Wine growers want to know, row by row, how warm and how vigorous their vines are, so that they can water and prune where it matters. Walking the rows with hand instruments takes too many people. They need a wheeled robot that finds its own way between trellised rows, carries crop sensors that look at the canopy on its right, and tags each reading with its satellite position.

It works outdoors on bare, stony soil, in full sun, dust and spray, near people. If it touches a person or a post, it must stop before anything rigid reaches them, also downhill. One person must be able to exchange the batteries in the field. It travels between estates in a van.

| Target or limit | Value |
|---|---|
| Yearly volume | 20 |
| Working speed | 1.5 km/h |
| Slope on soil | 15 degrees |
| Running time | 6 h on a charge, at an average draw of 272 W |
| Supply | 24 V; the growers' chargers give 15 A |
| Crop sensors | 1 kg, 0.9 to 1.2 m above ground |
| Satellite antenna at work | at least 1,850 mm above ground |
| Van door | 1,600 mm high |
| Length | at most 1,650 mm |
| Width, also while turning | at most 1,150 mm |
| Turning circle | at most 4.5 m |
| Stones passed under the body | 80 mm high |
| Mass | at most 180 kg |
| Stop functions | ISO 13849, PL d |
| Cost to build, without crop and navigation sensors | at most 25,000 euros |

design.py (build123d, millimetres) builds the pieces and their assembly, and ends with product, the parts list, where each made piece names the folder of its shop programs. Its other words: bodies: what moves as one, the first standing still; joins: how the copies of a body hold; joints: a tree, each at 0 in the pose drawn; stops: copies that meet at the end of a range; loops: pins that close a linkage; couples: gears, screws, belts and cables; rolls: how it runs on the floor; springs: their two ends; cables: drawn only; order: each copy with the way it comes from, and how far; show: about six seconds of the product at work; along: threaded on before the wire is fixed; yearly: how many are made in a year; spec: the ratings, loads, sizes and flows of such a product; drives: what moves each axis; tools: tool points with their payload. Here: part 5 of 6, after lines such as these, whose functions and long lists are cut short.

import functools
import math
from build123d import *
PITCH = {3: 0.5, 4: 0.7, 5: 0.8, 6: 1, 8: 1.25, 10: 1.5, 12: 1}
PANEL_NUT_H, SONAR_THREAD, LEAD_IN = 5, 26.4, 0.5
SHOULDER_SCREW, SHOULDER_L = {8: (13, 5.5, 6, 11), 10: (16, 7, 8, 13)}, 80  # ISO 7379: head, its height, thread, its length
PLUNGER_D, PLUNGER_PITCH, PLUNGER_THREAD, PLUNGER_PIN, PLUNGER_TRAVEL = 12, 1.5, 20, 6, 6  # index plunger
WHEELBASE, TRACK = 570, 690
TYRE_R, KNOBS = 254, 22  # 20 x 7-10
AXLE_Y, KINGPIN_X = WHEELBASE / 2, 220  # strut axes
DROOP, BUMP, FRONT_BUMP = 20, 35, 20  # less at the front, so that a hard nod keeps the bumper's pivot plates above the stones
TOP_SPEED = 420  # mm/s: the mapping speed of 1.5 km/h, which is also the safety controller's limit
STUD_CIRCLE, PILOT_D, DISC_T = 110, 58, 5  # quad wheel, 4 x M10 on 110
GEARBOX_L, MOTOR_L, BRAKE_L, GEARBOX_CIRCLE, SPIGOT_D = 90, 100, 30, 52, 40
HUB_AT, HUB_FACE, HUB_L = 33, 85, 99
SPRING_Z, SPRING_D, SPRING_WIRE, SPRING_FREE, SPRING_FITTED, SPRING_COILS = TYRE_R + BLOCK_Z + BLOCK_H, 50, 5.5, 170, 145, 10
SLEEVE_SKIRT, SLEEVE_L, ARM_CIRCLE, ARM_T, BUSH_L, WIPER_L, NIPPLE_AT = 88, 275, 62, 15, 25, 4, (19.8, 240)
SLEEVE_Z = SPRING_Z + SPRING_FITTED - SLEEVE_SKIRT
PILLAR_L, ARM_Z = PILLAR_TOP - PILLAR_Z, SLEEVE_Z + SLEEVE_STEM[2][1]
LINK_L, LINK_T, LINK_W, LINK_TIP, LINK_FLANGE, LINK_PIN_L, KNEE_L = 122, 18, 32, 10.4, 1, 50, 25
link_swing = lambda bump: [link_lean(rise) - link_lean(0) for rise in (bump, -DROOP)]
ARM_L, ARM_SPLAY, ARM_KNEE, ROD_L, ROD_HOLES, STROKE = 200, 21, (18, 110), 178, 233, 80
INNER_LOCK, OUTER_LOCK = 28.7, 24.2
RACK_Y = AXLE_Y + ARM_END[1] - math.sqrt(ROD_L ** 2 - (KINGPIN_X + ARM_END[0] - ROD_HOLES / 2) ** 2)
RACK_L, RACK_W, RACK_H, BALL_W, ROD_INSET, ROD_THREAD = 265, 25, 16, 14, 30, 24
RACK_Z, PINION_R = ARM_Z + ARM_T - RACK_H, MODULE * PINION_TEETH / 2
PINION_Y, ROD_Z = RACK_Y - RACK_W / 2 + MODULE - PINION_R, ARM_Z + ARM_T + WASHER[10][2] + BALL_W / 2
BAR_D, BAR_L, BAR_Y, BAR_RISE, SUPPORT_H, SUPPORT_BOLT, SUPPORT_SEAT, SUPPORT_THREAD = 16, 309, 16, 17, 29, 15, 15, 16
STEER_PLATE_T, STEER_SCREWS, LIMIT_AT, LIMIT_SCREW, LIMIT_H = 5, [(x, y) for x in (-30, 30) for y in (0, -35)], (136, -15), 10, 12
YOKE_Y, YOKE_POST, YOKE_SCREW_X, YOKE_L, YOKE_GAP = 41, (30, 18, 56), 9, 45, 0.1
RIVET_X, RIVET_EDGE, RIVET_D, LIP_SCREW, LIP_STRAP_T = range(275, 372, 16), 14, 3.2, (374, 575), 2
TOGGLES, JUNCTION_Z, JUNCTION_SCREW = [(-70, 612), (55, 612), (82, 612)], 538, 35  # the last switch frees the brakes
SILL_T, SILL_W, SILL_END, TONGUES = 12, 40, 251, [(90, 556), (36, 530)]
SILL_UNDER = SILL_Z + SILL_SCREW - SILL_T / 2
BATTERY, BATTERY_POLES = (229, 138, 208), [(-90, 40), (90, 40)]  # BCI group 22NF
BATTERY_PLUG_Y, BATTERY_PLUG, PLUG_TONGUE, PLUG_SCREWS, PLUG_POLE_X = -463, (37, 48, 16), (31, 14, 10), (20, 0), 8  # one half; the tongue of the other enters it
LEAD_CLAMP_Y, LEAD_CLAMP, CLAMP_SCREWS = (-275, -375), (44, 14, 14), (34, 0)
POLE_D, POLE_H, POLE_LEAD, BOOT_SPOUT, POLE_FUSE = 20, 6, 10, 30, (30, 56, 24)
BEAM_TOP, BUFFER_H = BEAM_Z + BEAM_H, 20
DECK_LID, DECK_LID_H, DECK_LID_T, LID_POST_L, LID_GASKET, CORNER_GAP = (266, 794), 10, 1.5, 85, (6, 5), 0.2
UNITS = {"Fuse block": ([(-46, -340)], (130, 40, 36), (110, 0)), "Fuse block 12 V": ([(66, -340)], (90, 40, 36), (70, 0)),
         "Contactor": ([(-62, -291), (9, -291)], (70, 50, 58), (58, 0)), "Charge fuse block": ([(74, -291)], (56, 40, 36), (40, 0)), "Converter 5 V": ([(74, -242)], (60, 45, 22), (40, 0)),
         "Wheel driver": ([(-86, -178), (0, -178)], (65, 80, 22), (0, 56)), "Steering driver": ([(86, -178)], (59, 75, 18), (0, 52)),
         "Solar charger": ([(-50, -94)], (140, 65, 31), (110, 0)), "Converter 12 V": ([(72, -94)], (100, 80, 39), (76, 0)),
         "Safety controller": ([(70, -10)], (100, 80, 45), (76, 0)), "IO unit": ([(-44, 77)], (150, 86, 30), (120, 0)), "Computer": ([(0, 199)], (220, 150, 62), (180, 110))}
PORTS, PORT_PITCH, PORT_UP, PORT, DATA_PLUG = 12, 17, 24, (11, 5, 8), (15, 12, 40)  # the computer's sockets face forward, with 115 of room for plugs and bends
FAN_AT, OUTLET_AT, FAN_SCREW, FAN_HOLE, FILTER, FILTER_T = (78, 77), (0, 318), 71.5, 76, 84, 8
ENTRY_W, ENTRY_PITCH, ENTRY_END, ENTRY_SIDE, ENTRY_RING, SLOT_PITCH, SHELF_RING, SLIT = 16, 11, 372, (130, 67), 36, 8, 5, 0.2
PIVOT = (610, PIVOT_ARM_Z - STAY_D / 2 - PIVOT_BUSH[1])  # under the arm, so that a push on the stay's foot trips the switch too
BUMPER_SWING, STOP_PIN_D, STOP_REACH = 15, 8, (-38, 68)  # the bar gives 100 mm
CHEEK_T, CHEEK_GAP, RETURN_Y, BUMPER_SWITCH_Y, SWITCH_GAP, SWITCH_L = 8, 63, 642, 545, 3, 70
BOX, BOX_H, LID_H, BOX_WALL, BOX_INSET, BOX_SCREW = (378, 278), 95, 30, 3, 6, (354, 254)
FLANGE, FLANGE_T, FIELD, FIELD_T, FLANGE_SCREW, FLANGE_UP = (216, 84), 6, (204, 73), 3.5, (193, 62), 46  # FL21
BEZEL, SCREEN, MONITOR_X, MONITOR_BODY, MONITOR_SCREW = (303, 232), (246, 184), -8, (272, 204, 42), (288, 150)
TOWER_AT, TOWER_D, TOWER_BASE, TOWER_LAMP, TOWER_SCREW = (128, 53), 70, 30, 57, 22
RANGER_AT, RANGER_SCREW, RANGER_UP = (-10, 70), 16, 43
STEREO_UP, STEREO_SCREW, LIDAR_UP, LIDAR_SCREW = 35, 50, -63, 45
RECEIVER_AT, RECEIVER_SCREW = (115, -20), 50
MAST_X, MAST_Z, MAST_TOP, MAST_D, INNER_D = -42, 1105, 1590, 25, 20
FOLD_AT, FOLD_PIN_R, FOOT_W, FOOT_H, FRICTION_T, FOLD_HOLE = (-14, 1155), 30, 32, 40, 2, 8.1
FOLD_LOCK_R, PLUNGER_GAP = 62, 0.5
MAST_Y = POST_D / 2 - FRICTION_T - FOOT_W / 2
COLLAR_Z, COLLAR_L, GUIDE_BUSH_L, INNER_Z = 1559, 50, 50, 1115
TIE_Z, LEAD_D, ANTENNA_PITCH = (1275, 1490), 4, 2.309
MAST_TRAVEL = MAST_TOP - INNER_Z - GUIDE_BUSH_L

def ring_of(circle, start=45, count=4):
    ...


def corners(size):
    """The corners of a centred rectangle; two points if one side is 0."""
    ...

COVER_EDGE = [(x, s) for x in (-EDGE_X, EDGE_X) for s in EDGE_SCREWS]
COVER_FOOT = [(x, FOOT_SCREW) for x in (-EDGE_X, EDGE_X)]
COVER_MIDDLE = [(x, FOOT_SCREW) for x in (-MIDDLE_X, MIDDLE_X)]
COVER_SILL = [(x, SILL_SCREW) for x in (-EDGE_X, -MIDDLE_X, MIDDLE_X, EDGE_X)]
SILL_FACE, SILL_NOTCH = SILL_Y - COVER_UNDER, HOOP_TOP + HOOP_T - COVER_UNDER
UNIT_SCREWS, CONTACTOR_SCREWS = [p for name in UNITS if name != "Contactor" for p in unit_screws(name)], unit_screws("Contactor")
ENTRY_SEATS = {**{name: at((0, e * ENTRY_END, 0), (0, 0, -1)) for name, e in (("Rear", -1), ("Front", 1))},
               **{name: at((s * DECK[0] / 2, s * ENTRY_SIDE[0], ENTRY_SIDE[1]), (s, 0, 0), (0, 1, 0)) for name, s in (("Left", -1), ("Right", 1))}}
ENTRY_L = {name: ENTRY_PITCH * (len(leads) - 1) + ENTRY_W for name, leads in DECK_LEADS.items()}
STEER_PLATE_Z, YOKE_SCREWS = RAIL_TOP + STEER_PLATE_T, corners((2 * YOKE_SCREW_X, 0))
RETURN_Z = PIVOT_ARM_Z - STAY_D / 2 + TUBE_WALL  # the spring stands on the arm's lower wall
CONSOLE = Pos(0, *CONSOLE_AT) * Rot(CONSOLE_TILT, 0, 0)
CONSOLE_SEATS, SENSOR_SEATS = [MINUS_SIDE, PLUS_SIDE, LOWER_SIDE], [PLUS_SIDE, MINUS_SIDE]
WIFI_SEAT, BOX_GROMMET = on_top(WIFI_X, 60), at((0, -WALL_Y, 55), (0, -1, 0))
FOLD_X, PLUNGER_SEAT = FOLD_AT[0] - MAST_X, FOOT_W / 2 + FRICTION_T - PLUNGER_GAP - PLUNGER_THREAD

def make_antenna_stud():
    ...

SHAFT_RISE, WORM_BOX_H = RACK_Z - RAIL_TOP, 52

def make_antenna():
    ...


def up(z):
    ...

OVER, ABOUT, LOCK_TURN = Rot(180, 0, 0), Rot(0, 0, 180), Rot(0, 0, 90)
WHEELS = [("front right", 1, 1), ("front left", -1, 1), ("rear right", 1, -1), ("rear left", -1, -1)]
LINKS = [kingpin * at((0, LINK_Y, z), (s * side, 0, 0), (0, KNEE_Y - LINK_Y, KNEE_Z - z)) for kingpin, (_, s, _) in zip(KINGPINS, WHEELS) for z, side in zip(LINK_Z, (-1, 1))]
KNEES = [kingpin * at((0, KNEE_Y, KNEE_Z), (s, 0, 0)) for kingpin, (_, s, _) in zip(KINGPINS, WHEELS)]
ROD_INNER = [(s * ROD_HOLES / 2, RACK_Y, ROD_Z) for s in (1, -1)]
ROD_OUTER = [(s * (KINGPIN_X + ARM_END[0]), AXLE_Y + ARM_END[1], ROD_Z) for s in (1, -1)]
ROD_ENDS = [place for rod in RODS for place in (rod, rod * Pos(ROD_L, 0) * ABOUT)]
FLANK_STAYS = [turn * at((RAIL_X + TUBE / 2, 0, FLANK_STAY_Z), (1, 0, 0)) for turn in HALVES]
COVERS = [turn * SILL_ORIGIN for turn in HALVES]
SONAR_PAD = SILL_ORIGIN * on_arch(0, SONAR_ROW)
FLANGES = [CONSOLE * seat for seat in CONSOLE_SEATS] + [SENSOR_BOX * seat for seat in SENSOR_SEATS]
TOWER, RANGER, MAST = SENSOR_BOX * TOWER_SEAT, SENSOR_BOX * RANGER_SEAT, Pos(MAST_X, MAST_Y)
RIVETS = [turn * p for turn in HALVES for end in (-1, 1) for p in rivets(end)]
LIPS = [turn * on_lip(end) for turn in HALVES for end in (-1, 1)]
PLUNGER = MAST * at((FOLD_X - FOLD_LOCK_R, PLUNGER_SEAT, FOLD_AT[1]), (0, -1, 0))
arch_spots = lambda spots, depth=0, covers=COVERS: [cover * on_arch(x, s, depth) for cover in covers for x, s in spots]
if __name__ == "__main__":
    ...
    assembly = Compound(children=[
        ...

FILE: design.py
        MAST * up(COLLAR_Z + COLLAR_L - 20) * make_antenna_stud(),  # Antenna stud-1
        MAST * up(COLLAR_Z + COLLAR_L + 4) * make_antenna(),  # Antenna-1
    ])


# ---- Parts list
def thread(d, start, end, male=False, pitch=None):
    return {"male": male, "d": d, "pitch": pitch or PITCH[d], "from": list(start), "to": list(end)}


def threads_at(places, d, depth, top=0):
    places = [p if isinstance(p, Location) else Pos(*p, top) for p in places]
    return [thread(d, p.position, (p * up(-depth)).position) for p in places]


def under(spacing, d=4, depth=9):
    return [thread(d, (x, y, 0), (x, y, depth)) for x, y in corners(spacing)]


def bought(name, material, finish, grams, threads=(), **words):
    return {"bought": name, "material": material, "finish": finish, "grams": grams, **words, **({"threads": list(threads)} if threads else {})}


def barrel(d, pitch):
    return [thread(d, (0, 0, 0), (0, 0, -16), True, pitch)]


STEEL, ALLOY, SHEET_ALLOY, BLACK, WHITE, GREY = "mild steel S235", "aluminium 6061-T6", "aluminium 5052-H32", "black paint", "#f4f4f2 plastic", "#dededb plastic"
MADE = [
    (STEEL, BLACK, ["Main rail", "Cradle post", "Cradle tube", "Beam post", "Top rail", "Axle beam", "Headstock", "Leg", "Rear sill", "Front sill", "Bumper cheek", "Roof post", "Flank stay", "Roof bar", "Head pad",
                    "Hoop pad", "Runner", "Tray keeper", "Runner bar", "Tray stop", "Ballast", "Bumper arm", "Bumper cap", "Pivot bush", "Bumper stay", "Bumper bar", "Post foot", "Head post", "Back plate", "Gusset", "Console plate"]),
    (STEEL, "zinc steel", ["Hoop", "Lock spacer", "Steering plate", "Tie rod", "Inner spacer", "Outer spacer"]),
    ("steel C45", "zinc steel", ["Hub", "Strut sleeve", "Rack", "Pinion"]),
    ("steel C45", "chrome", ["Pillar"]),
    ("stainless steel 304", "stainless steel", ["Slide bar"]),
    ("spring steel", "red paint", ["Road spring"]),
    ("spring steel", "zinc steel", ["Return spring"]),
    (ALLOY, "aluminium", ["Bearing plate", "Bearing housing", "Pillar block", "Strut spacer", "Torque link", "Steering arm", "Lock arm", "Rack guide", "Bar support", "Yoke post", "Mast foot", "Mast tube", "Inner tube", "Antenna stud"]),
    (SHEET_ALLOY, "aluminium", ["Pinion guard", "Battery tray", "Tray lug", "Tray handle", "Deck", "Deck lid", "Fuse hatch", "Lip strap", "Sensor shelf"]),
    (SHEET_ALLOY, "#f4f4f2 paint", ["Centre cover", "Roof", "Camera visor"]),
    ("ASA", WHITE, ["Right flank", "Left flank", "Corner shell A", "Corner shell B"]),
    (ALLOY, "#dededb paint", ["Blank flange", "Socket flange", "Cable flange", "Sonar flange", "Crop flange"]),
    ("PA12", WHITE, ["Seam strap A", "Seam strap B"]),
    ("PA12", "#b4b2ae plastic", ["Sonar mount"]),
    ("PA12", "black plastic", ["Dust guard", "Radiometer saddle"]),
    ("ASA", "#2f9be0 plastic", ["Mast collar"]),
    ("brass C360", "brass", ["Mast bush"]),
    ("FR4", "green plastic", ["Relay board"]),
]
STANDARD = {
    "ISO4762 M3x16": ["Limit sensor screw"], "ISO4762 M4x10": ["Potentiometer screw"], "ISO4762 M5x12": ["Pinion screw"], "ISO4762 M5x16": ["Gearbox screw"], "ISO4762 M5x30": ["Rack screw"],
    "ISO4762 M6x16": ["Steering motor screw", "Yoke post screw"], "ISO4762 M6x20": ["Arm screw", "Block screw", "Support bolt", "Drawer stop screw"], "ISO4762 M6x25": ["Housing screw"], "ISO4762 M6x8": ["Buffer bolt"],
    "ISO4762 M8x20": ["Post bolt"], "ISO4762 M8x35": ["Ballast screw"], "ISO4762 M8x70": ["Lock bolt"], "ISO4762 M8x60": ["Fold bolt"], "ISO4762 M10x35": ["Rod bolt"],
    "ISO7380 M3x8": ["Board screw", "Monitor screw"], "ISO7380 M4x6": ["Hatch screw"], "ISO7380 M4x12": ["Panel screw", "Lip screw"], "ISO7380 M4x16": ["Filter screw"], "ISO7380 M4x30": ["Sonar mount screw"],
    "ISO7380 M4x10": ["Guard screw", "Pinion guard screw", "Unit screw", "Contactor screw", "Junction box screw", "Roof screw", "Clip screw", "Top screw", "Sensor screw", "Receiver screw", "Spectral screw", "Saddle screw"],
    "ISO7380 M5x12": ["Panel bolt", "Panel foot screw", "Flange screw"], "ISO7380 M5x16": ["Sill screw", "Shelf screw"], "ISO7380 M8x16": ["Spring seat screw"], "ISO7380 M10x20": ["Pillar screw"],
    "ISO7380 M6x12": ["Box screw"], "ISO7380 M6x10": ["Deck screw"], "ISO7380 M6x35": ["Lid screw"], "ISO10642 M4x8": ["Hoop screw"], "ISO10642 M4x10": ["Battery plug screw", "Lead clamp screw"],
    "ISO10511 M4": ["Sonar mount nut", "Clip nut", "Filter nut", "Lip nut"], "ISO7040 M5": ["Panel bolt nut", "Shelf nut"], "ISO7040 M6": ["Stop nut", "Knee nut"],
    "ISO7040 M8": ["Fold nut", "Pivot nut", "Spring seat nut", "Lock nut"], "ISO4035 M10": ["Rod nut", "Yoke nut"], "DIN1587 M10": ["Wheel nut"], "STANDOFF M3x12": ["Standoff"], "INSERT M4x6": ["Saddle insert"],
    "ROD M10x28": ["Wheel stud"], "ISO7089 M6": ["Knee washer"], "ISO7089 M8": ["Fold washer"], "ISO7089 M10": ["Rod washer", "Safety washer"], "ORING 20x2": ["Grip ring"], "MAGNET 6x3": ["Limit magnet"],
    "ISO2338 4x10": ["Rack dowel"], "ISO2338 8x30": ["Fold pin"], "ISO2338 16x28": ["Spring pin"],
    "STANDOFF M4x5": ["Hatch standoff"], "CLINCH M4": ["Contactor nut"], "TAPPING 3.5x9.5": ["Brush screw"], "BEARING 6205": ["Hub bearing outer", "Hub bearing inner"],
}
GEARMOTOR = "planetary gearbox motor 24 V 100 W, 160:1, 19 rpm, 38 N m rated, 75 N m peak, splined shaft, with spring brake and two-channel safety encoder"
PLUNGER_UNIT = "index plunger M12x1.5, pin 6, travel 6, no rest position"
WORM_MOTOR = "worm gear motor 24 V 50 W, 25 rpm, 10 N m rated, 25 N m peak, self-locking, shaft 12 mm"
POT, ROD_END, BEARING_61908 = "potentiometer 10 k, 3 turns, flanged, knurled 6 mm shaft, IP65", "male rod end M10, steel on PTFE, 48 long", "ball bearing 61908-2RS, 40 x 62 x 12"
STOP, STACK = "sealed emergency stop button for a 22 mm hole, mushroom head, 2 NC, IP67", "stack light 70 mm, 24 V, four LED colours and buzzer"
SCREEN_UNIT, RANGE_UNIT, IR_UNIT = "touch monitor 12.1 inch, 12 V 15 W, IP65 front", "time-of-flight 3D camera 24 V 10 W", "infrared radiometer with radiation shield, SDI-12"
QUAD_WHEEL = "quad wheel: knobby tubeless tyre 20 x 7-10, mounted on a polished rim 10 x 5.5, 4 x 110"
SOLAR = "flexible solar panel 64 W, 18 cells of 125 mm, 828 x 496 x 2"
ENCLOSURE = "polycarbonate enclosure 378 x 278 x 125 with lid gasket, FL21 flange seats and brass inserts, openings cut to order: "
LAMP = "signal lamp 22 mm, LED, 24 V, "
unit = lambda name, what, finish, grams: {name: bought(what, "aluminium", finish, grams, under(UNITS[name][2]))}
box_threads = lambda seats: threads_at([seat * Pos(*p) for seat in seats for p in corners(FLANGE_SCREW)], 5, 10) + threads_at(corners(BOX_SCREW), 6, 16, BOX_H)
BOUGHT = {
    "Wheel gearbox": bought(GEARMOTOR, "steel", "steel", 1350, threads_at(ring_of(GEARBOX_CIRCLE, 0), 5, 11)),
    "Wheel motor": bought(GEARMOTOR, "steel", BLACK, 1450),
    "Wheel brake and encoder": bought(GEARMOTOR, "aluminium", "dark grey paint", 350),
    "Gearbox shaft": bought(GEARMOTOR, "steel", "steel", 110),
    "Hub seal": bought("rotary shaft seal 35 x 47 x 7, type AS, nbr", "rubber", "black rubber", 16),
    "Hub circlip": bought("shaft circlip DIN 471 25 x 1.2, groove 23.9 x 1.3", "spring steel", "blackened steel", 1.8, flexible=True),
    "Hub plug": bought("ribbed plug for a 20 mm bore", "TPE", "black rubber", 3),
    "Rim": bought(QUAD_WHEEL, "aluminium", "chrome", 1700),
    "Tyre": bought(QUAD_WHEEL, "rubber", "#232323 rubber", 4500),
    "Front bump stop": bought("polyurethane spring tube 37 x 24.4 x 37", "rubber", "#d9a520 rubber", 24),
    "Rear bump stop": bought("polyurethane spring tube 37 x 24.4 x 22", "rubber", "#d9a520 rubber", 14),
    "Rebound ring": bought("polyurethane spring tube 37 x 24.4 x 6", "rubber", "#d9a520 rubber", 4),
    "Pillar washer": bought("extra large washer ISO 7094 M10, 11 x 34 x 3", "steel", "zinc steel", 19),
    "Strut wiper": bought("wiper ring 25 x 32 x 4, nbr on a steel case", "rubber", "black rubber", 3),
    "Link bush": bought("flanged composite bush 8 x 10 x 9.5, flange 15", "steel with bronze and PTFE lining", "bronze", 2.8),
    "Knee bush": bought("flanged composite bush 8 x 10 x 5.5, flange 15", "steel with bronze and PTFE lining", "bronze", 1.9),
    "Link pin": bought("hardened and ground dowel pin ISO 8734, 8 x 50, stainless", "stainless steel 420", "stainless steel", 20),
    "Strut bush": bought("wrapped composite bush 25 x 28 x 25, with grease pockets", "steel with bronze and POM lining", "bronze", 21),
    "Grease nipple": bought("grease nipple M6, DIN 71412 A, straight", "steel", "zinc steel", 3.1, [thread(6, (0, 0, 0), (0, 0, -5.5), True)]),
    "Lock washer": bought("extra large washer ISO 7094 M8, 9 x 28 x 3", "steel", "zinc steel", 13),
    "Strut bearing outer": bought(BEARING_61908, "bearing steel", "steel", 75),
    "Strut bearing inner": bought(BEARING_61908, "bearing steel", "steel", 37),
    "Strut circlip": bought("shaft circlip DIN 471 40 x 1.75, groove 37.5 x 1.85", "spring steel", "blackened steel", 6, flexible=True),
    "Headstock circlip": bought("bore circlip DIN 472 62 x 2, groove 65 x 2.15", "spring steel", "blackened steel", 12, flexible=True),
    "Steering motor": bought(WORM_MOTOR, "aluminium", "dark grey paint", 1700, threads_at(STEER_SCREWS, 6, 14) + [thread(4, (x, 0, -WORM_BOX_H), (x, 0, 10 - WORM_BOX_H)) for x in (-20, 20)]),
    "Steering shaft": bought(WORM_MOTOR, "steel", "steel", 130, threads_at([(0, 0)], 5, 14, SHAFT_RISE + RACK_H - 0.5)),
    "Pinion key": bought("parallel key DIN6885 A 4 x 4 x 14, steel C45", "steel C45", "bright steel", 1.7),
    "Pinion washer": bought("large washer ISO 7093 M5", "steel", "zinc steel", 1.5),
    "Guide bush": bought("self-lubricating polymer bush 16 x 18 x 30", "acetal (POM)", "#d8c878 plastic", 2.4),
    "Yoke screw": bought("brass set screw ISO 4026 M10 x 45, flat point", "brass", "brass", 25, [thread(10, (0, 0, 0), (0, 0, -YOKE_L), True)]),
    "Potentiometer": bought(POT, "PA6", "blue plastic", 30),
    "Potentiometer shaft": bought(POT, "stainless steel", "steel", 5),
    "Limit sensor": bought("reed limit sensor, flat pack with slotted lugs, 1 NC, 24 V 0.5 A", "PA6", "black plastic", 6),
    "Rack brush": bought("flat strip brush, 88 long, nylon bristles 36 long welded into a film back", "PA6", "black plastic", 5, flexible=True),
    "Rod end": bought(ROD_END, "steel", "zinc steel", 37, [thread(10, (48, 0, 0), (19, 0, 0), True)]),
    "Rod end ball": bought(ROD_END, "bearing steel", "chrome", 17),
    "Battery": bought("lithium iron phosphate battery 12.8 V 68 Ah with handle, sealed to IP65, with protection board and thermistor", "ABS", "#2c3e66 plastic", 9000,
                      threads_at(BATTERY_POLES, 8, 12, BATTERY[2] + POLE_H)),
    "Pole boot": bought("insulating boot for an M8 battery pole", "rubber", "black rubber", 7),
    "Main fuse": bought("covered pole fuse holder with captive M8 screw and 50 A slow fuse, 58 V, breaks 2 kA", "PBT", "red plastic", 70, [thread(8, (0, 0, POLE_H), (0, 0, POLE_H - 10), True)]),
    "Lead clamp": bought("twin cable clamp for two 7 mm leads, with M4 inserts", "PA6", "black plastic", 10, under(CLAMP_SCREWS)),
    "Battery strap": bought("polyester webbing strap 25 mm with cam buckle", "fabric", "black fabric", 70),
    "Tray liner": bought("self-adhesive closed-cell EPDM foam tape 40 x 10 and 40 x 4", "foam", "black rubber", 35),
    "Battery plug": bought("keyed two-pole battery connector 50 A, touch-proof, fixed half", "PC", "red plastic", 45, under(PLUG_SCREWS)),
    "Supply plug": bought("keyed two-pole battery connector 50 A, free half with pull tab, held by its sprung contacts", "PC", "red plastic", 45),
    "Drawer screw": bought("wing screw DIN 316 M6 x 12", "steel", "zinc steel", 11, [thread(6, (0, 0, 0), (0, 0, -12), True)]),
    "Lid post": bought("hexagon spacer M6 x 85, male and female", "aluminium", "aluminium", 20, [thread(6, (0, 0, 0), (0, 0, -9), True), *threads_at([(0, 0)], 6, 12, LID_POST_L)]),
    "Lid gasket": bought("self-adhesive closed-cell EPDM foam tape 6 x 5", "foam", "black rubber", 9),
    "Hatch gasket": bought("self-adhesive closed-cell EPDM foam tape 6 x 5", "foam", "black rubber", 3),
    "Roof gasket": bought("self-adhesive closed-cell EPDM foam tape 15 x 3", "foam", "black rubber", 3),
    "Air filter": bought("vent grille with dust filter mat, for an 80 mm opening, IP54", "ABS", "black plastic", 25),
    "Deck buffer": bought("rubber buffer 20 x 20, type C, M6", "rubber", "black rubber", 18, threads_at([up(BUFFER_H), OVER], 6, 8)),
    **unit("Computer", "fanless computer 12 V 45 W", "dark grey paint", 2300),
    "Computer plug": bought("moulded plug of a USB, network, video or supply lead", "PVC", "black plastic", 8),
    **unit("IO unit", "multifunction input/output unit, USB, 5 V, with eight relay outputs", "red paint", 280),
    **unit("Converter 12 V", "DC converter 24 V to 12 V, 360 W, fused", "aluminium", 550),
    **unit("Wheel driver", "dual motor driver 24 V 2 x 25 A", BLACK, 100),
    **unit("Steering driver", "dual motor driver 24 V 2 x 12 A", BLACK, 65),
    **unit("Solar charger", "boost solar charge controller 24 V 8 A, for lithium", "blue paint", 190),
    **unit("Converter 5 V", "DC converter 24 V to 5 V, 25 W, fused", "aluminium", 80),
    "Contactor": bought("DC contactor 80 A with mirror contact, coil 24 V 6 W", "aluminium", BLACK, 380),
    **unit("Fuse block", "eight-way blade fuse block with negative bus, 100 A, with self-resetting breakers", BLACK, 180),
    **unit("Fuse block 12 V", "five-way blade fuse block with negative bus, 30 A", BLACK, 100),
    **unit("Charge fuse block", "two-way blade fuse block with negative bus and 100 A studs", BLACK, 70),
    **unit("Safety controller", "dual-channel safety controller 24 V 3 W, ISO 13849 PL d, monitored reset, safe speed and direction from four encoders, three safe outputs of 2 A", "yellow paint", 300),
    "Fan": bought("fan 80 x 25, 24 V 2 W", "PBT", "black plastic", 85, threads_at(corners((FAN_SCREW, FAN_SCREW)), 4, 25, 25)),
    "Seam rivet": bought("closed-end blind rivet 3.2 x 11, aluminium, grip 5 to 6.5", "aluminium", "#d8d8d8 paint", 0.5, set=True),
    "Stop plate": bought("emergency stop legend plate 60 mm", "PVC", "yellow plastic", 3),
    "Gable plate": bought("emergency stop legend plate 84 x 77, kite-shaped", "PVC", "yellow plastic", 3),
    "Stop button": bought(STOP, "PA6", "black plastic", 35, barrel(22, 1.5)),
    "Stop button head": bought(STOP, "PA6", "red plastic", 9),
    "Start button": bought("push button 22 mm, momentary, 1 NO, 24 V", "PA6", "#1d7a45 plastic", 25, barrel(22, 1.5)),
    "Isolator": bought("rotary isolator switch 22 mm, 63 A", "PA6", "black plastic", 90, barrel(22, 1.5)),
    "Battery gauge": bought("battery monitor 24 V for a 22 mm hole", "ABS", "black plastic", 30, barrel(22, 1.5)),
    "Panel socket": bought("keyed round panel socket, IP67, square flange", "PA6", "black plastic", 16, barrel(22, 1.5) + [thread(20, (0, 0, 5), (0, 0, 14), True, 1)]),
    "Charge socket": bought("keyed charging socket 24 V 20 A, IP67, square flange", "PA6", "black plastic", 20, barrel(22, 1.5) + [thread(20, (0, 0, 5), (0, 0, 14), True, 1)]),
    "Socket cap": bought("screw cap for a round panel socket, IP67", "PA6", "black plastic", 6, [thread(20, (0, 0, 5), (0, 0, 14), False, 1)]),
    "USB socket": bought("USB panel socket, IP67, square flange", "PA6", "black plastic", 16, barrel(22, 1.5)),
    "Cable plug": bought("keyed round cable plug, IP67", "PA6", "black plastic", 22, [thread(20, (0, 0, 5), (0, 0, 14), False, 1)]),
    "Panel nut": bought("panel nut M22 x 1.5", "PA6", "black plastic", 2, [thread(22, (0, 0, 0), (0, 0, PANEL_NUT_H), False, 1.5)]),
    "Toggle switch": bought("sealed toggle switch 12 mm, 24 V 10 A", "PA6", "black plastic", 18, barrel(12, 1)),
    "Brake release switch": bought("sealed toggle switch 12 mm, spring return, 2 NO, 24 V", "PA6", "black plastic", 18, barrel(12, 1)),
    "Switch nut": bought("panel nut M12 x 1", "brass", "nickel", 4, [thread(12, (0, 0, 0), (0, 0, PANEL_NUT_H))]),
    "Sensor junction box": bought("sensor data logger 12 V, cased, 100 x 80 x 50", "ABS", "#c9ccc4 plastic", 240, under((2 * JUNCTION_SCREW, 0))),
    "Rear solar panel": bought(SOLAR + ", pierced for a sonar", "PET", WHITE, 850),
    "Rear solar cells": bought(SOLAR + ", pierced for a sonar", "silicon", "#1b2233 plastic", 150),
    "Front solar panel": bought(SOLAR, "PET", WHITE, 850),
    "Front solar cells": bought(SOLAR, "silicon", "#1b2233 plastic", 150),
    "Rear sonar": bought("weatherproof ultrasonic range sensor 5 V, plain barrel", "PVC", "#a9abad plastic", 35),
    "Side sonar": bought("weatherproof ultrasonic range sensor 5 V, 3/4 inch pipe thread", "PVC", "#a9abad plastic", 35, barrel(SONAR_THREAD, 1.814)),
    "Sonar nut": bought("lock nut 3/4 inch pipe thread", "PA6", "grey plastic", 3, [thread(SONAR_THREAD, (0, 0, 0), (0, 0, PANEL_NUT_H), False, 1.814)]),
    **{name: bought(f"split EPDM cable entry for a {hole}, pierced and slit for its leads", "rubber", "black rubber", grams) for name, hole, grams in (
        ("Rear roof grommet", "50 mm hole in 1.5 mm", 16), ("Front roof grommet", "50 mm hole in 1.5 mm", 16), ("Box grommet", "50 mm hole in 3 mm", 19), ("Lead grommet", "10 mm hole in 3 mm", 1),
        ("Shelf grommet", "14 mm hole in 3.5 mm", 2), ("Logger grommet", "12 mm hole in 3 mm", 1), ("Slot seal", "slot 16 x 30 in 3.5 mm", 3),
        *((f"{name} entry", f"slot {ENTRY_W} x {length} in 2 mm", length // 10) for name, length in ENTRY_L.items()))},
    "Conduit": bought("corrugated conduit 21 mm", "PA6", "black plastic", 14),
    "Conduit clip": bought("P-clip 21 mm, nylon", "PA6", "black plastic", 2),
    "Bar plug": bought("ribbed tube plug 45 x 25", "TPE", "black rubber", 6),
    "Stay plug": bought("ribbed tube plug 25 mm", "TPE", "black rubber", 3),
    "Pivot liner": bought("wrapped composite bush 10 x 12 x 15", "steel with bronze and PTFE lining", "bronze", 3.7),
    **{name: bought(f"shoulder screw ISO 7379, {d} x {shoulder}, M{size}", "steel", "zinc steel", grams, [thread(size, (0, 0, -shoulder), (0, 0, -shoulder - length), True)])
       for name, d, shoulder, grams in (("Pivot bolt", 10, SHOULDER_L, 64), ("Bumper stop pin", 8, SHOULDER_L, 39), ("Knee bolt", 8, KNEE_L, 17)) for size, length in [SHOULDER_SCREW[d][2:]]},
    "Mast lock": bought(PLUNGER_UNIT, "steel", "zinc steel", 16, [thread(PLUNGER_D, (0, 0, -1), (0, 0, -PLUNGER_THREAD), True, PLUNGER_PITCH)]),
    "Mast lock pin": bought(PLUNGER_UNIT, "steel pin, blackened, with a pa6 knob", "black plastic", 16),
    "Friction washer": bought("large plastic washer M8, 8.4 x 24 x 2, nylon", "PA6", "white plastic", 0.9),
    "Fold disc spring": bought("disc spring 16 x 8.2 x 0.9, series A, drawn pressed to 1010 N", "spring steel", "zinc steel", 1.05),
    "Box screw seal": bought("bonded seal M6, 6.7 x 11 x 1, nitrile lip", "steel", "zinc steel", 0.4),
    "Flange gasket": bought("FL21 flange gasket, closed-cell EPDM foam, 3 thick", "foam", "black rubber", 1),
    "Frame tie": bought("cable tie 4.8 mm, 200 long", "PA6", "black plastic", 1.3),
    "Post plug": bought("ribbed tube plug 40 mm", "TPE", "black rubber", 7),
    "Bumper switch": bought("fail-safe inductive switch M12 x 1, 24 V, two safe outputs, closed within 4 mm of its target", "brass", "nickel", 35, [thread(12, (0, 0, 0), (0, 0, SWITCH_L - 5), True)]),
    "Console box": bought(ENCLOSURE + "console base", "PC", GREY, 1000, box_threads(CONSOLE_SEATS)),
    "Console lid": bought(ENCLOSURE + "console lid", "PC", GREY, 330),
    "Sensor box": bought(ENCLOSURE + "sensor base", "PC", GREY, 1000, box_threads(SENSOR_SEATS)),
    "Sensor lid": bought(ENCLOSURE + "sensor lid", "PC", GREY, 520),
    "Monitor": bought(SCREEN_UNIT, "aluminium", "#3c3c40 paint", 1900, under(MONITOR_SCREW, 3, 6)),
    "Screen glass": bought(SCREEN_UNIT, "glass", "#66707f plastic", 170),
    "Mode switch": bought("latching push button 22 mm, 1 NO + 1 NC", "PA6", "#d8402c plastic", 25, barrel(22, 1.5)),
    **{f"{colour} lamp": bought(LAMP + colour.lower(), "PC", f"{tint} plastic", 18, barrel(22, 1.5))
       for colour, tint in (("White", "#f0f0ea"), ("Blue", "#1c55c0"), ("Green", "#1faa55"), ("Amber", "#f09020"), ("Red", "#d02830"))},
    "Wifi aerial": bought("wifi aerial 2.4 GHz, elbow, bulkhead M12", "ABS", WHITE, 20, barrel(12, 1)),
    "Tower base": bought(STACK, "PA6", "black plastic", 70, under((2 * TOWER_SCREW, 0))),
    **{f"Tower {colour}": bought(STACK, "PC", f"{tint} plastic", 65) for colour, tint in (("blue", "#1445a8"), ("green", "#13803a"), ("amber", "#e86f12"), ("red", "#b01c2a"))},
    "Tower buzzer": bought(STACK, "PA6", "black plastic", 80),
    "Range camera": bought(RANGE_UNIT, "aluminium", BLACK, 750, under((2 * RANGER_SCREW, 0))),
    "Range window": bought(RANGE_UNIT, "glass", "#77787f plastic", 15),
    "Stereo camera": bought("stereo camera, 120 mm base, 12 V 2 W", "aluminium", "#a08850 paint", 340, under((2 * STEREO_SCREW, 0))),
    "Lidar": bought("multi-beam lidar, 11 beams over 88 degrees, 24 V 3 W", "PC", "black plastic", 250, under((2 * LIDAR_SCREW, 0))),
    "Satellite receiver": bought("satellite receiver 12 V 5 W", "aluminium", "yellow paint", 480, under((0, 2 * RECEIVER_SCREW))),
    "Radiometer": bought(IR_UNIT, "aluminium", "white paint", 170),
    "Radiometer hood": bought(IR_UNIT, "PVC", WHITE, 10),
    "Multispectral camera": bought("multispectral camera 5 V 4 W, 560 to 850 nm", "aluminium", "dark grey paint", 110, under((0, 24))),
    "Cable tie": bought("cable tie 4.8 mm", "PA6", "black plastic", 1),
    "Antenna": bought("satellite antenna 66 mm, 5/8-11 mount", "ASA", "black plastic", 150, [thread(15.88, (0, 0, 0), (0, 0, 22), False, ANTENNA_PITCH)]),
}
PIECES = {
    **{name: {"folder": name.lower().replace(" ", "_"), "material": material, "finish": finish} for material, finish, names in MADE for name in names},
    **{name: {"bought": size, **({"finish": "stainless steel"} if "7380" in size else {})} for size, names in STANDARD.items() for name in names},
    **BOUGHT,
}
PIECES["Hub"]["threads"] = threads_at(ring_of(STUD_CIRCLE), 10, 12, HUB_FACE)
PIECES["Front sill"]["threads"] = threads_at([(0, SILL_FACE - BUMPER_SWITCH_Y)], 12, SILL_T, SILL_T)
PIECES["Mast foot"]["threads"] = [thread(PLUNGER_D, *[(FOLD_X - FOLD_LOCK_R, y, FOOT_H / 2) for y in (PLUNGER_SEAT, FOOT_W / 2)], pitch=PLUNGER_PITCH)]


# ---- Bodies, joints and the order of assembly
def of(name, first=1, count=1):
    return [f"{name}-{k}" for k in range(first, first + count)]


def lot(k, *names, **counts):
    """The copies that belong to the k-th of several like groups."""
    return [c for name, n in {**dict.fromkeys(names, 1), **{key.replace("_", " "): n for key, n in counts.items()}}.items() for c in of(name, k * n + 1, n)]


def axis_of(place, sign=1):
    return [round(sign * v, 5) for v in Plane(place).z_dir]


def put(names, way=None, travel=60):
    names = [names] if isinstance(names, str) else names
    return {"put": names, **({"from": list(way), "travel": travel} if way else {})}


def group(name, steps, way, travel):
    return [{"group": name, "steps": steps}, put("@" + name, way, travel)]


def each(names, places, sign=1, travel=40):
    return [put(name, axis_of(place, sign), travel) for name, place in zip(names, places)]


UP, DOWN, FORE, AFT, RIGHT, LEFT = (0, 0, 1), (0, 0, -1), (0, 1, 0), (0, -1, 0), (1, 0, 0), (-1, 0, 0)
BODIES, JOINTS, LOOPS, JOINS, STOPS_MET, SPRINGS, DRIVES = {"frame": []}, [], [], [], [], [], []
# Wheel studs, and screws in tapped metal that stay in at a service, are set with thread locker. Whatever else is screwed to the outside of a box is bedded in neutral silicone.
join = lambda how, host, names: JOINS.extend([name, host, how] for name in ([names] if isinstance(names, str) else names))
STRUT_ARMS = of("Steering arm", 1, 2) + of("Lock arm", 1, 2)
BUMP_STOPS = of("Front bump stop", 1, 2) + of("Rear bump stop", 1, 2)

for k, (wheel, s, e) in enumerate(WHEELS):
    x, y = s * KINGPIN_X, e * AXLE_Y
    holder, bump = (f"{wheel} knuckle", FRONT_BUMP) if e > 0 else ("frame", BUMP)
    BODIES[f"{wheel} carrier"] = lot(k, "Wheel gearbox", "Wheel motor", "Wheel brake and encoder", "Bearing plate", "Pillar block", "Bearing housing", "Outer spacer", "Hub seal", "Dust guard", "Pillar",
                                     "Rebound ring", "Pillar washer", "Pillar screw", Gearbox_screw=4, Block_screw=4, Housing_screw=4, Hub_bearing_outer=2, Guard_screw=3)
    BODIES[f"{wheel} carrier"] += [BUMP_STOPS[k]] + lot(2 * k, "Link pin") + lot(k, "Ballast", Ballast_screw=2) * (e > 0)
    BODIES[f"{wheel} wheel"] = lot(k, "Gearbox shaft", "Inner spacer", "Hub", "Hub circlip", "Hub plug", "Rim", "Tyre", Hub_bearing_inner=2, Wheel_stud=4, Wheel_nut=4)
    if e > 0:
        BODIES[holder] = lot(k, "Strut sleeve", "Grease nipple", "Strut spacer", "Strut circlip", "Steering arm", "Road spring", Strut_bush=2, Strut_wiper=2, Strut_bearing_inner=2, Arm_screw=4)
        BODIES[holder] += lot(2 * k + 1, "Link pin", "Rod end ball", "Rod washer", "Safety washer", "Rod bolt")
        BODIES[f"{wheel} rod"] = lot(k, "Tie rod", Rod_end=2, Rod_nut=2)
        JOINTS.append({"name": f"{wheel} steer", "type": "hinge", "on": "frame", "moves": holder, "at": [x, y, ARM_Z], "axis": [0, 0, 1], "range": sorted((-INNER_LOCK * s, OUTER_LOCK * s))})
        LOOPS.append({"between": [f"{wheel} rod", holder], "at": list(ROD_OUTER[k]), "axis": [0, 0, 1]})
    JOINTS += [{"name": f"{wheel} suspension", "type": "slide", "on": holder, "moves": f"{wheel} carrier", "at": [x, y, SLEEVE_Z + SLEEVE_L / 2], "axis": [0, 0, 1], "range": [-DROOP, bump]},
               {"name": f"{wheel} wheel", "type": "hinge", "on": f"{wheel} carrier", "moves": f"{wheel} wheel", "at": [s * TRACK / 2, y, TYRE_R], "axis": [-1, 0, 0]}]
    for n, (link, body, fork) in enumerate(((f"{wheel} lower link", f"{wheel} carrier", f"Pillar block-{k + 1}"), (f"{wheel} upper link", holder, STRUT_ARMS[k])), 2 * k):
        BODIES[link] = lot(n, "Torque link", Link_bush=2, Knee_bush=2)
        JOINTS.append({"name": link, "type": "hinge", "on": body, "moves": link, "at": list(LINKS[n].position), "axis": [1, 0, 0], "range": sorted((-1) ** n * a for a in link_swing(bump))})
        join("press", f"Torque link-{n + 1}", lot(n, Link_bush=2, Knee_bush=2))
        join("press", fork, f"Link pin-{n + 1}")
    BODIES[f"{wheel} lower link"] += lot(k, "Knee bolt", "Knee washer", "Knee nut")
    LOOPS.append({"between": [f"{wheel} lower link", f"{wheel} upper link"], "at": list(KNEES[k].position), "axis": [1, 0, 0]})
    STOPS_MET += [{"joint": f"{wheel} suspension", "at": bump, "between": [BUMP_STOPS[k], f"Strut sleeve-{k + 1}"]}, {"joint": f"{wheel} suspension", "at": -DROOP, "between": lot(k, "Rebound ring", "Strut sleeve")}]
    SPRINGS.append({"copy": f"Road spring-{k + 1}", "from": [f"{wheel} carrier", [x, y, SPRING_Z]], "to": [holder, [x, y, SPRING_Z + SPRING_FITTED]]})
    DRIVES.append({"joint": f"{wheel} wheel", "by": lot(k, "Wheel gearbox", "Gearbox shaft"), "rated": 38, "peak": 75, "speed": round(math.degrees(TOP_SPEED / TYRE_R)), "brake": True})
    for host, names in (("Bearing housing", lot(k, "Hub seal", Hub_bearing_outer=2)), ("Hub", lot(k, "Hub plug", Hub_bearing_inner=2)), ("Pillar", [BUMP_STOPS[k], *lot(k, "Pillar block", "Rebound ring")]),
                        ("Strut sleeve", lot(k, Strut_bush=2, Strut_wiper=2)), ("Headstock", lot(k, Strut_bearing_outer=2))):
        join("press", f"{host}-{k + 1}", names)
    join("tie", f"Main rail-{k % 2 + 1}", f"Frame tie-{k + 1}")
    # MIG fillet welds, in a jig
    join("weld", f"Main rail-{k % 2 + 1}", lot(k, "Cradle post", "Beam post"))
    join("weld", f"Main rail-{(1, 2, 2, 1)[k]}", f"Leg-{k + 1}")
    join("weld", f"Cradle tube-{k // 2 + 1}", f"Cradle post-{k + 1}")
    join("weld", f"Axle beam-{k // 2 + 1}", lot(k, "Beam post", "Headstock", "Top rail"))
    join("weld", f"Roof post-{k % 2 + 1}", f"Top rail-{k + 1}")
    join("weld", ("Rear sill-1", "Front sill-1")[k // 2], f"Leg-{k + 1}")

FLANKS = ["Right flank-1", "Left flank-1"]
for k in (0, 1):
    join("weld", f"Roof post-{k + 1}", [f"Main rail-{k + 1}", "Roof bar-1", f"Flank stay-{k + 1}"])
    join("press", f"Flank stay-{k + 1}", f"Stay plug-{k + 1}")
    join("glue", f"Rack guide-{k + 1}", f"Limit magnet-{k + 1}")
    join("press", f"Rack guide-{k + 1}", lot(k, "Guide bush", "Rack dowel"))
    join("press", f"Bar support-{k + 1}", f"Rack dowel-{k + 3}")
    join("weld", f"Runner-{k + 1}", ["Runner bar-1", *of("Cradle tube", 1, 2)])
    join("weld", f"Tray keeper-{k + 1}", [f"Leg-{k + 1}", f"Cradle post-{k + 1}", f"Cradle post-{k + 3}"])
    join("tie", f"Battery strap-{k + 1}", "Battery tray-1")
    join("clamp", f"Conduit-{k + 1}", lot(k, Conduit_clip=2))
    for n, letter in enumerate("AB", 2 * k + 1):
        join("glue", f"Corner shell {letter}-{k + 1}", [f"Seam strap {letter}-{k + 1}", f"Lip strap-{n}"])  # polyurethane adhesive

for how, host, names in (
        ("weld", "Roof bar-1", ["Head pad-1", *of("Hoop pad", 1, 2)]), ("weld", "Front sill-1", of("Bumper cheek", 1, 2)),
        ("weld", "Bumper arm-1", ["Pivot bush-1", "Bumper stay-1", "Bumper cap-1"]), ("weld", "Bumper stay-1", "Bumper bar-1"), ("weld", "Head post-1", ["Post foot-1", "Back plate-1", "Gusset-1"]), ("weld", "Gusset-1", "Console plate-1"),
        ("weld", "Runner bar-1", of("Leg", 1, 2)), ("weld", "Cradle tube-2", "Tray stop-1"), ("weld", "Battery tray-1", ["Tray handle-1", *of("Tray lug", 1, 2)]),
        ("press", "Battery-1", of("Pole boot", 1, 2)), ("press", "Battery-2", "Pole boot-3"), ("press", "Battery plug-1", "Supply plug-1"), ("press", "Computer-1", of("Computer plug", 1, PORTS)),
        ("press", "Deck-1", of("Contactor nut", 1, 4)), ("press", "Deck lid-1", of("Hatch standoff", 1, 4)), ("glue", "Fuse hatch-1", "Hatch gasket-1"),
        ("glue", "Battery tray-1", "Tray liner-1"), ("glue", "Deck lid-1", "Lid gasket-1"), ("glue", "Roof-1", of("Roof gasket", 1, 2)),
        ("press", "Deck-1", of("Standoff", 1, 6)), ("press", "Steering shaft-1", "Potentiometer shaft-1"), ("press", "Bumper bar-1", of("Bar plug", 1, 2)),
        ("press", "Pivot bush-1", of("Pivot liner", 1, 2)), ("press", "Front sill-1", "Spring pin-1"), ("press", "Head post-1", "Post plug-1"), ("press", "Radiometer saddle-1", of("Saddle insert", 1, 2)),
        ("press", "Sensor box-1", ["Box grommet-1", "Lead grommet-1"]), ("press", "Crop flange-1", "Shelf grommet-1"), ("press", "Roof-1", ["Rear roof grommet-1", "Front roof grommet-1"]),
        ("press", "Mast foot-1", "Fold pin-1"), ("tie", "Mast tube-1", of("Cable tie", 1, 2)),
        ("glue", "Front solar panel-1", "Front solar cells-1"), ("glue", "Rear solar panel-1", "Rear solar cells-1"),
        ("glue", "Mast tube-1", ["Mast foot-1", "Mast collar-1"]), ("glue", "Inner tube-1", ["Mast bush-1", "Antenna stud-1"]), ("glue", "Sonar mount-1", "Rear sonar-1"), ("glue", "Radiometer saddle-1", "Radiometer-1")):
    join(how, host, names)

BODIES.update({
    "pinion": ["Steering shaft-1", "Pinion key-1", "Pinion-1", "Pinion washer-1", "Pinion screw-1", "Potentiometer shaft-1"],
    "rack": ["Rack-1", *lot(0, Rack_guide=2, Guide_bush=2, Rack_dowel=2, Limit_magnet=2, Rack_screw=4), *(c for k in (0, 2) for c in lot(k, "Rod end ball", "Rod washer", "Safety washer", "Rod bolt"))],
    "bumper": ["Bumper arm-1", "Bumper cap-1", "Pivot bush-1", "Bumper stay-1", "Bumper bar-1", "Spring seat screw-1", "Spring seat nut-1", *of("Pivot liner", 1, 2), *of("Bar plug", 1, 2)],
    "mast": ["Mast foot-1", "Fold pin-1", "Mast lock-1", "Mast tube-1", "Mast collar-1", *of("Grip ring", 1, 2), *of("Cable tie", 1, 2)],
    "mast lock": ["Mast lock pin-1"],
    "antenna": ["Inner tube-1", "Mast bush-1", "Antenna stud-1", "Antenna-1"]})
PINION_TURN = math.degrees(STROKE / PINION_R)
JOINTS = [{"name": "steering", "type": "hinge", "on": "frame", "moves": "pinion", "at": [0, PINION_Y, RACK_Z], "axis": [0, 0, 1], "range": [-PINION_TURN, PINION_TURN]},
          {"name": "rack", "type": "slide", "on": "frame", "moves": "rack", "at": [0, RACK_Y + BAR_Y, STEER_PLATE_Z + BAR_RISE], "axis": [-1, 0, 0], "range": [-STROKE, STROKE]},
          *({"name": f"{WHEELS[k][0]} rod", "type": "hinge", "on": "rack", "moves": f"{WHEELS[k][0]} rod", "at": list(ROD_INNER[k]), "axis": [0, 0, 1]} for k in (0, 1)), *JOINTS,
          {"name": "bumper", "type": "hinge", "on": "frame", "moves": "bumper", "at": [0, *PIVOT], "axis": [1, 0, 0], "range": [0, BUMPER_SWING]},
          {"name": "mast fold", "type": "hinge", "on": "frame", "moves": "mast", "at": [FOLD_AT[0], MAST_Y, FOLD_AT[1]], "axis": [0, 1, 0], "range": [0, 90], "holds_by": ["Friction washer-1", "Mast foot-1"],
           "after": {"mast lock": PLUNGER_TRAVEL}},
          {"name": "mast lock", "type": "slide", "on": "mast", "moves": "mast lock", "at": list(PLUNGER.position), "axis": [0, -1, 0], "range": [0, PLUNGER_TRAVEL]},
          {"name": "mast extension", "type": "slide", "on": "mast", "moves": "antenna", "at": [MAST_X, MAST_Y, MAST_TOP], "axis": [0, 0, 1], "range": [0, MAST_TRAVEL], "holds_by": ["Grip ring-1", "Inner tube-1"]}]
STOPS_MET += [{"joint": joint, "at": value, "between": pair} for joint, value, pair in (
    ("rack", -STROKE, ["Rack guide-1", "Bar support-1"]), ("rack", STROKE, ["Rack guide-2", "Bar support-2"]),
    ("bumper", 0, ["Bumper arm-1", "Bumper stop pin-1"]), ("bumper", BUMPER_SWING, ["Bumper arm-1", "Bumper stop pin-2"]),
    ("mast fold", 0, ["Fold pin-1", "Back plate-1"]), ("mast fold", 90, ["Fold pin-1", "Back plate-1"]),
    ("mast extension", 0, ["Antenna stud-1", "Mast collar-1"]), ("mast extension", MAST_TRAVEL, ["Mast bush-1", "Mast collar-1"]))]
SPRINGS.append({"copy": "Return spring-1", "from": ["bumper", [0, RETURN_Y, RETURN_Z]], "to": ["frame", [0, RETURN_Y, SILL_UNDER]]})
DRIVES.append({"joint": "steering", "by": ["Steering motor-1", "Steering shaft-1"], "rated": 10, "peak": 25, "speed": 150, "brake": False})


def corner_steps(k):
    wheel, s, e = WHEELS[k]
    out, inward = (s, 0, 0), (-s, 0, 0)
    one = lambda *names, **counts: lot(k, *names, **counts)
    bearing = lambda kind, n: [f"{kind} bearing {ring}-{2 * k + n}" for ring in ("outer", "inner")]
    hub = [put(one("Bearing housing")), put(one("Hub seal"), out, 20), put(bearing("Hub", 2), inward), put(one("Outer spacer", "Inner spacer"), inward), put(bearing("Hub", 1), inward, 30),
           put(one("Dust guard"), out, 20), put(one(Guard_screw=3), out, 25), put(one("Hub"), out, 90), put(one("Hub circlip"), inward, 15), put(one(Wheel_stud=4), out, 30), put(one("Hub plug"), out, 25)]
    tube = [put(one("Strut sleeve")), put(f"Strut bush-{2 * k + 1}", DOWN, 35), put(f"Strut bush-{2 * k + 2}", UP, 35), put(f"Strut wiper-{2 * k + 1}", DOWN, 15), put(f"Strut wiper-{2 * k + 2}", UP, 15),
            put(STRUT_ARMS[k], UP, 195), put(one(Arm_screw=4), DOWN, 30)]
    link = lambda n: [put(f"Torque link-{n + 1}"), *[put(lot(2 * n + j, "Link bush", "Knee bush"), axis_of(LINKS[n], sign), 20) for j, sign in enumerate((1, -1))]]
    links = [*link(2 * k), *group(f"{wheel} upper link", link(2 * k + 1), out, 40), put(one("Knee bolt"), inward, 45), put(one("Knee washer"), out, 20), put(one("Knee nut"), out, 20)]
    strut = [put(one("Wheel gearbox", "Wheel motor", "Wheel brake and encoder", "Gearbox shaft")), put(one("Bearing plate"), out, 50), put(one(Gearbox_screw=4), out, 40),
             *group(f"{wheel} pillar", [put(one("Pillar block")), put(one("Pillar"), UP, 80)], UP, 70), put(one(Block_screw=4), out, 40), *group(f"{wheel} hub", hub, out, 40), put(one(Housing_screw=4), inward, 35),
             *[put(one("Ballast"), DOWN, 70), put(one(Ballast_screw=2), inward, 45)] * (e > 0),
             put(BUMP_STOPS[k], UP, 375), put(one("Road spring"), UP, 375), *group(f"{wheel} sleeve", tube, UP, 320), put(one("Rebound ring"), UP, 15), put(one("Pillar washer"), UP, 15), put(one("Pillar screw"), UP, 30),
             {"group": f"{wheel} links", "steps": links}, {"put": [f"@{wheel} links"], "path": [[0, 0, -20], [0, 80, 0]]}, put(one(Link_pin=2), inward, 60)]
    swing = {"turn": {"at": [s * KINGPIN_X, e * AXLE_Y, 0], "axis": [0, 0, s], "angle": 20}} if e < 0 else {}  # the lock arm passes the rail
    lock = [put(f"Lock spacer-{k - 1}", AFT, 60), put(f"Lock bolt-{k - 1}", DOWN, 105), put(f"Lock washer-{k - 1}", UP, 25), put(f"Lock nut-{k - 1}", UP, 25)]
    return [put(f"Headstock circlip-{2 * k + 1}", DOWN, 25), put(f"Headstock circlip-{2 * k + 2}", UP, 25), put(bearing("Strut", 1), DOWN, 30),
            {"group": f"{wheel} strut", "steps": strut}, {**put(f"@{wheel} strut", DOWN, 575), **swing},
            put(one("Strut spacer"), UP, 195), put(bearing("Strut", 2), UP, 115), put(one("Strut circlip"), UP, 115), put(one("Grease nipple"), (0, e, 0), 20), *lock * (e < 0)]


def side_steps(k):
    out, inward = (RIGHT, LEFT)[k], (LEFT, RIGHT)[k]
    steps = [put(FLANKS[k]), put(("Stop plate-1", "Gable plate-1")[k], out), put(lot(k, "Stop button", "Stop button head"), out, 110)]
    if k:
        steps += [put(["Start button-1", "Isolator-1", "Battery gauge-1", "Charge socket-1", *of("Panel socket", 1, 2)], out, 100), put(of("Panel nut", 2, 7), inward, 110), put([*of("Cable plug", 1, 2), "Socket cap-1"], out)]
    else:
        steps += [put([*of("Toggle switch", 1, 2), "Brake release switch-1", "Sensor junction box-1", "Logger grommet-1"], out, 90), put(["Panel nut-1", *of("Switch nut", 1, 3), *of("Junction box screw", 1, 2)], inward, 110)]
    for n, letter in enumerate("AB"):
        first = (2 * k + n) * len(RIVET_X)
        steps += [*[put(lot(2 * k + n, name), axis_of(LIPS[2 * k + n], sign), 20) for name, sign in (("Lip strap", -1), ("Lip screw", 1), ("Lip nut", -1))],
                  put(f"Seam strap {letter}-{k + 1}", inward, 160), *each(of("Seam rivet", first + 1, len(RIVET_X)), RIVETS[first:], travel=20), put(f"Corner shell {letter}-{k + 1}", out, 190)]
    return [put(f"Hoop-{k + 1}", out, 320), put(lot(k, Hoop_screw=2), UP, 20), *group(("right side", "left side")[k], steps, out, 320)]


def cover_steps(k):
    end, away = ("Rear", "Front")[k], (AFT, FORE)[k]
    here = lambda spots: arch_spots(spots, covers=[COVERS[k]])
    steps = [put(f"Centre cover-{k + 1}"), {"put": [f"{end} solar panel-1", f"{end} solar cells-1"], "path": [[0, 0, 15], [0, 200 * away[1], 200]]},
             *each(lot(k, Panel_bolt=2), here(COVER_MIDDLE)), *each(lot(k, Panel_bolt_nut=2), here(COVER_MIDDLE), -1)]
    if not k:
        steps += [*group("rear sonar", [put("Sonar mount-1"), put("Rear sonar-1", AFT, 30)], axis_of(SONAR_PAD), 40), put(of("Sonar mount screw", 1, 2), axis_of(SONAR_PAD)), put(of("Sonar mount nut", 1, 2), axis_of(SONAR_PAD, -1))]
    return [*group(f"{end.lower()} cover", steps, away, 550), *each(lot(k, Sill_screw=4), here(COVER_SILL)), *each(lot(k, Panel_foot_screw=2), here(COVER_FOOT)),
            *each(lot(k, Panel_screw=len(COVER_EDGE)), here(COVER_EDGE))]


def flange_steps(k, name, extra=()):
    way = axis_of(FLANGES[k])
    plate = group(name.lower(), [put(f"{name}-1"), *extra], way, 40) if extra else [put(f"{name}-1", way, 20)]
    return [put(f"Flange gasket-{k + 1}", way, 10), *plate, put(lot(k, Flange_screw=4), way, 25)]


def socket_steps(k, first, count):
    way = axis_of(FLANGES[k])
    return [put(of("Panel socket", first, count), way, 30), put(of("Panel nut", first + 6, count), axis_of(FLANGES[k], -1), 30), put(of("Cable plug", first, count), way, 30)]


SCREEN_WAY, SCREEN_BACK = axis_of(CONSOLE), axis_of(CONSOLE, -1)
ORDER = [
    put("Cradle tube-1"), put(of("Cradle post", 1, 2), UP), put("Main rail-1", UP), put("Main rail-2", UP), put(of("Cradle post", 3, 2), DOWN), put("Cradle tube-2", DOWN), put("Tray stop-1", AFT),
    put(of("Leg", 1, 4), DOWN), put("Runner bar-1", AFT), put(of("Runner", 1, 2), UP, 170), put(of("Tray keeper", 1, 2), UP, 120),
    put(["Rear sill-1", "Front sill-1"], DOWN), put(of("Bumper cheek", 1, 2), DOWN), put([*of("Beam post", 1, 4), *of("Roof post", 1, 2)], UP),
    *[step for k in (0, 1) for step in group(("front beam", "rear beam")[k], [put(f"Axle beam-{k + 1}"), put(lot(k, Headstock=2), UP, 90)], UP, 220)], put(of("Top rail", 1, 4), UP, 170),
    *group("roof bar", [put("Roof bar-1"), put(["Head pad-1", *of("Hoop pad", 1, 2)], UP)], UP, 60), *each(of("Flank stay", 1, 2), FLANK_STAYS),
    *each(of("Stay plug", 1, 2), FLANK_STAYS), put("Spring pin-1", UP, 40), put("Bumper switch-1", UP, 80), put("Switch nut-5", UP, 30),
    *[step for k in range(4) for step in corner_steps(k)],
    *group("steering motor", [
        put("Steering plate-1"), put(["Steering motor-1", "Steering shaft-1"], DOWN, 70), put(of("Steering motor screw", 1, 4), UP, 30), put(["Potentiometer-1", "Potentiometer shaft-1"], DOWN, 30),
        put(of("Potentiometer screw", 1, 2), DOWN, 30), put("Pinion key-1", FORE, 20), put("Pinion-1", UP, 30), put("Pinion washer-1", UP, 20), put("Pinion screw-1", UP, 30),
        put(of("Limit sensor", 1, 2), UP), put(of("Limit sensor screw", 1, 4), UP, 30), put("Yoke post-1", UP), put(of("Yoke post screw", 1, 2), DOWN, 30)], FORE, 460),
    *group("rack", [
        put("Rack-1"), *[step for k in (0, 1) for step in group(f"rack guide {k + 1}", [
            put(lot(k, "Rack guide")), put(lot(k, "Guide bush"), RIGHT, 40), put(lot(k, "Rack dowel"), UP, 15), put(lot(k, "Limit magnet"), AFT, 15)], DOWN, 30)],
        put(of("Rack screw", 1, 4), UP, 40), put("Slide bar-1", RIGHT, 300), put("Bar support-1", RIGHT, 30), put("Bar support-2", LEFT, 30), put(of("Rack dowel", 3, 2), DOWN, 15)], UP, 320),
    put(of("Support bolt", 1, 4), DOWN, 55), put("Yoke screw-1", FORE, 50), put("Yoke nut-1", FORE, 20), put(of("Rod washer", 1, 4), UP, 20),
    *[step for k in (0, 1) for step in group(f"{WHEELS[k][0]} rod", [put(f"Tie rod-{k + 1}"), *[step for n in (2 * k, 2 * k + 1) for step in group(
        f"rod end {n + 1}", [put(lot(n, "Rod end", "Rod end ball")), put(lot(n, "Rod nut"), list(Plane(ROD_ENDS[n]).x_dir), 30)], list(-Plane(ROD_ENDS[n]).x_dir), 30)]], UP, 300)],
    put(of("Safety washer", 1, 4), UP, 15), put(of("Rod bolt", 1, 4), UP, 40),
    put("Pinion guard-1", UP, 140), put(of("Pinion guard screw", 1, 4), UP, 20),
    *[step for k, side in enumerate((RIGHT, LEFT)) for step in (put(f"Rack brush-{2 * k + 1}", FORE, 30), put(f"Rack brush-{2 * k + 2}", AFT, 15), put(lot(k, Brush_screw=4), side, 15))],
    put(of("Deck buffer", 1, 4), UP), put(of("Buffer bolt", 1, 4), DOWN, 55),
    {"group": "electronics", "steps": [
        put("Deck-1"), *each([f"{name} entry-1" for name in ENTRY_SEATS], ENTRY_SEATS.values(), travel=15), put(of("Standoff", 1, 6) + of("Contactor nut", 1, 4), DOWN, 20),
        put([copy for name, (spots, _, _) in UNITS.items() for copy in of(name, 1, len(spots))] + ["Fan-1", "Relay board-1"], UP, 100), put(of("Unit screw", 1, len(UNIT_SCREWS)), DOWN, 20),
        put(of("Contactor screw", 1, 4), UP, 70), put(of("Board screw", 1, 6), UP, 20), put(of("Air filter", 1, 2), DOWN, 20), put(of("Filter screw", 1, 8), DOWN, 25), put(of("Filter nut", 1, 4), UP, 20)]},
    {"put": ["@electronics"], "path": [[0, 0, 12], [0, -850, 0]]}, put(of("Lid post", 1, 4), UP, 100), {"put": of("Frame tie", 1, 4), "in_place": "tied"},
    *side_steps(0), *side_steps(1),
    *group("roof", [put("Roof-1"), put(of("Roof gasket", 1, 2), DOWN, 15), put(["Rear roof grommet-1", "Front roof grommet-1"], UP, 15), put(of("Conduit clip", 1, 4), UP, 30), put(of("Clip screw", 1, 4), UP, 30),
                    put(of("Clip nut", 1, 4), DOWN, 20), put("Conduit-1", RIGHT, 170), put("Conduit-2", LEFT, 170)], UP, 40),
    put(of("Roof screw", 1, 8), UP, 20),
    *group("head support", [put("Post foot-1"), put("Head post-1", UP), put("Back plate-1", FORE), put("Gusset-1", AFT), put("Console plate-1", SCREEN_WAY), put("Post plug-1", UP, 30)], UP, 60),
    put(of("Post bolt", 1, 4), UP, 30),
    *group("mast", [
        put("Mast tube-1"), put("Mast foot-1", DOWN, 80), put("Fold pin-1", FORE, 30), put(["Mast lock-1", "Mast lock pin-1"], AFT, 40), put(of("Cable tie", 1, 2), UP, 330), *group("inner mast", [put("Inner tube-1"), put("Mast bush-1", DOWN)], UP, 490),
        *group("collar", [put("Mast collar-1"), put("Grip ring-1", DOWN, 45), put("Grip ring-2", UP, 20)], UP, 60), put("Antenna stud-1", UP, 30), put("Antenna-1", UP, 25)], UP, 700)[:1],
    put("Friction washer-1", AFT, 30), put("@mast", AFT, 60), put("Fold washer-1", AFT, 30), put("Fold bolt-1", AFT, 70), put("Fold washer-2", FORE, 30),
    put("Fold disc spring-1", FORE, 30), put("Fold disc spring-2", FORE, 30), put("Fold nut-1", FORE, 30),
    *group("sensor box", [
        put("Sensor box-1"), put("Box grommet-1", DOWN, 20), put("Lead grommet-1", UP, 15), put(lot(0, "Tower base", "Tower blue", "Tower green", "Tower amber", "Tower red", "Tower buzzer"), UP, 30), put(["Range camera-1", "Range window-1"], UP, 30),
        put(of("Top screw", 1, 4), DOWN, 20), put("Satellite receiver-1", FORE, 110), put(of("Receiver screw", 1, 2), AFT, 20),
        *flange_steps(3, "Sonar flange", [put("USB socket-1", LEFT, 30), put("Panel nut-12", RIGHT, 30), put("Side sonar-1", LEFT, 30), put("Sonar nut-1", RIGHT, 30)]),
        *flange_steps(4, "Crop flange", [
            put("Shelf grommet-1", RIGHT, 15), put("Side sonar-2", RIGHT, 30), put("Sonar nut-2", LEFT, 30), put("Sensor shelf-1", RIGHT, 20), put(of("Shelf screw", 1, 2), RIGHT, 25), put(of("Shelf nut", 1, 2), LEFT, 25)]),
        *group("radiometer", [put("Radiometer saddle-1"), put(of("Saddle insert", 1, 2), DOWN, 15), put(["Radiometer-1", "Radiometer hood-1"], RIGHT, 50)], UP, 60),
        put(of("Saddle screw", 1, 2), DOWN, 20), put("Multispectral camera-1", DOWN, 30), put(of("Spectral screw", 1, 2), UP, 20)], FORE, 80),
    put(of("Box screw seal", 5, 4), FORE, 110), put(of("Box screw", 5, 4), FORE, 110),
    *group("sensor lid", [put("Sensor lid-1"), put(["Camera visor-1", "Lidar-1"], FORE, 30), put("Stereo camera-1", FORE, 80), put(of("Sensor screw", 1, 4), AFT, 40)], FORE, 40), put(of("Lid screw", 5, 4), FORE, 45),
    *group("console", [
        put("Console box-1"), put("Wifi aerial-1", axis_of(CONSOLE * WIFI_SEAT), 30), put("Switch nut-4", axis_of(CONSOLE * WIFI_SEAT, -1), 25), *flange_steps(0, "Blank flange"),
        *flange_steps(1, "Socket flange", socket_steps(1, 3, 1)), *flange_steps(2, "Cable flange", [put("Slot seal-1", axis_of(FLANGES[2]), 15), *socket_steps(2, 4, 2)])], AFT, 300),
    put(of("Box screw seal", 1, 4), SCREEN_WAY, 110), put(of("Box screw", 1, 4), SCREEN_WAY, 110),
    *group("console lid", [
        put("Console lid-1"), put(["Monitor-1", "Screen glass-1"], SCREEN_WAY), put(of("Monitor screw", 1, 4), SCREEN_BACK, 50),
        put(lot(0, "Mode switch", "White lamp", "Blue lamp", "Green lamp", "Amber lamp", "Red lamp"), SCREEN_WAY), put(of("Panel nut", 13, 6), SCREEN_BACK, 50)], SCREEN_WAY, 40),
    put(of("Lid screw", 1, 4), SCREEN_WAY, 45),
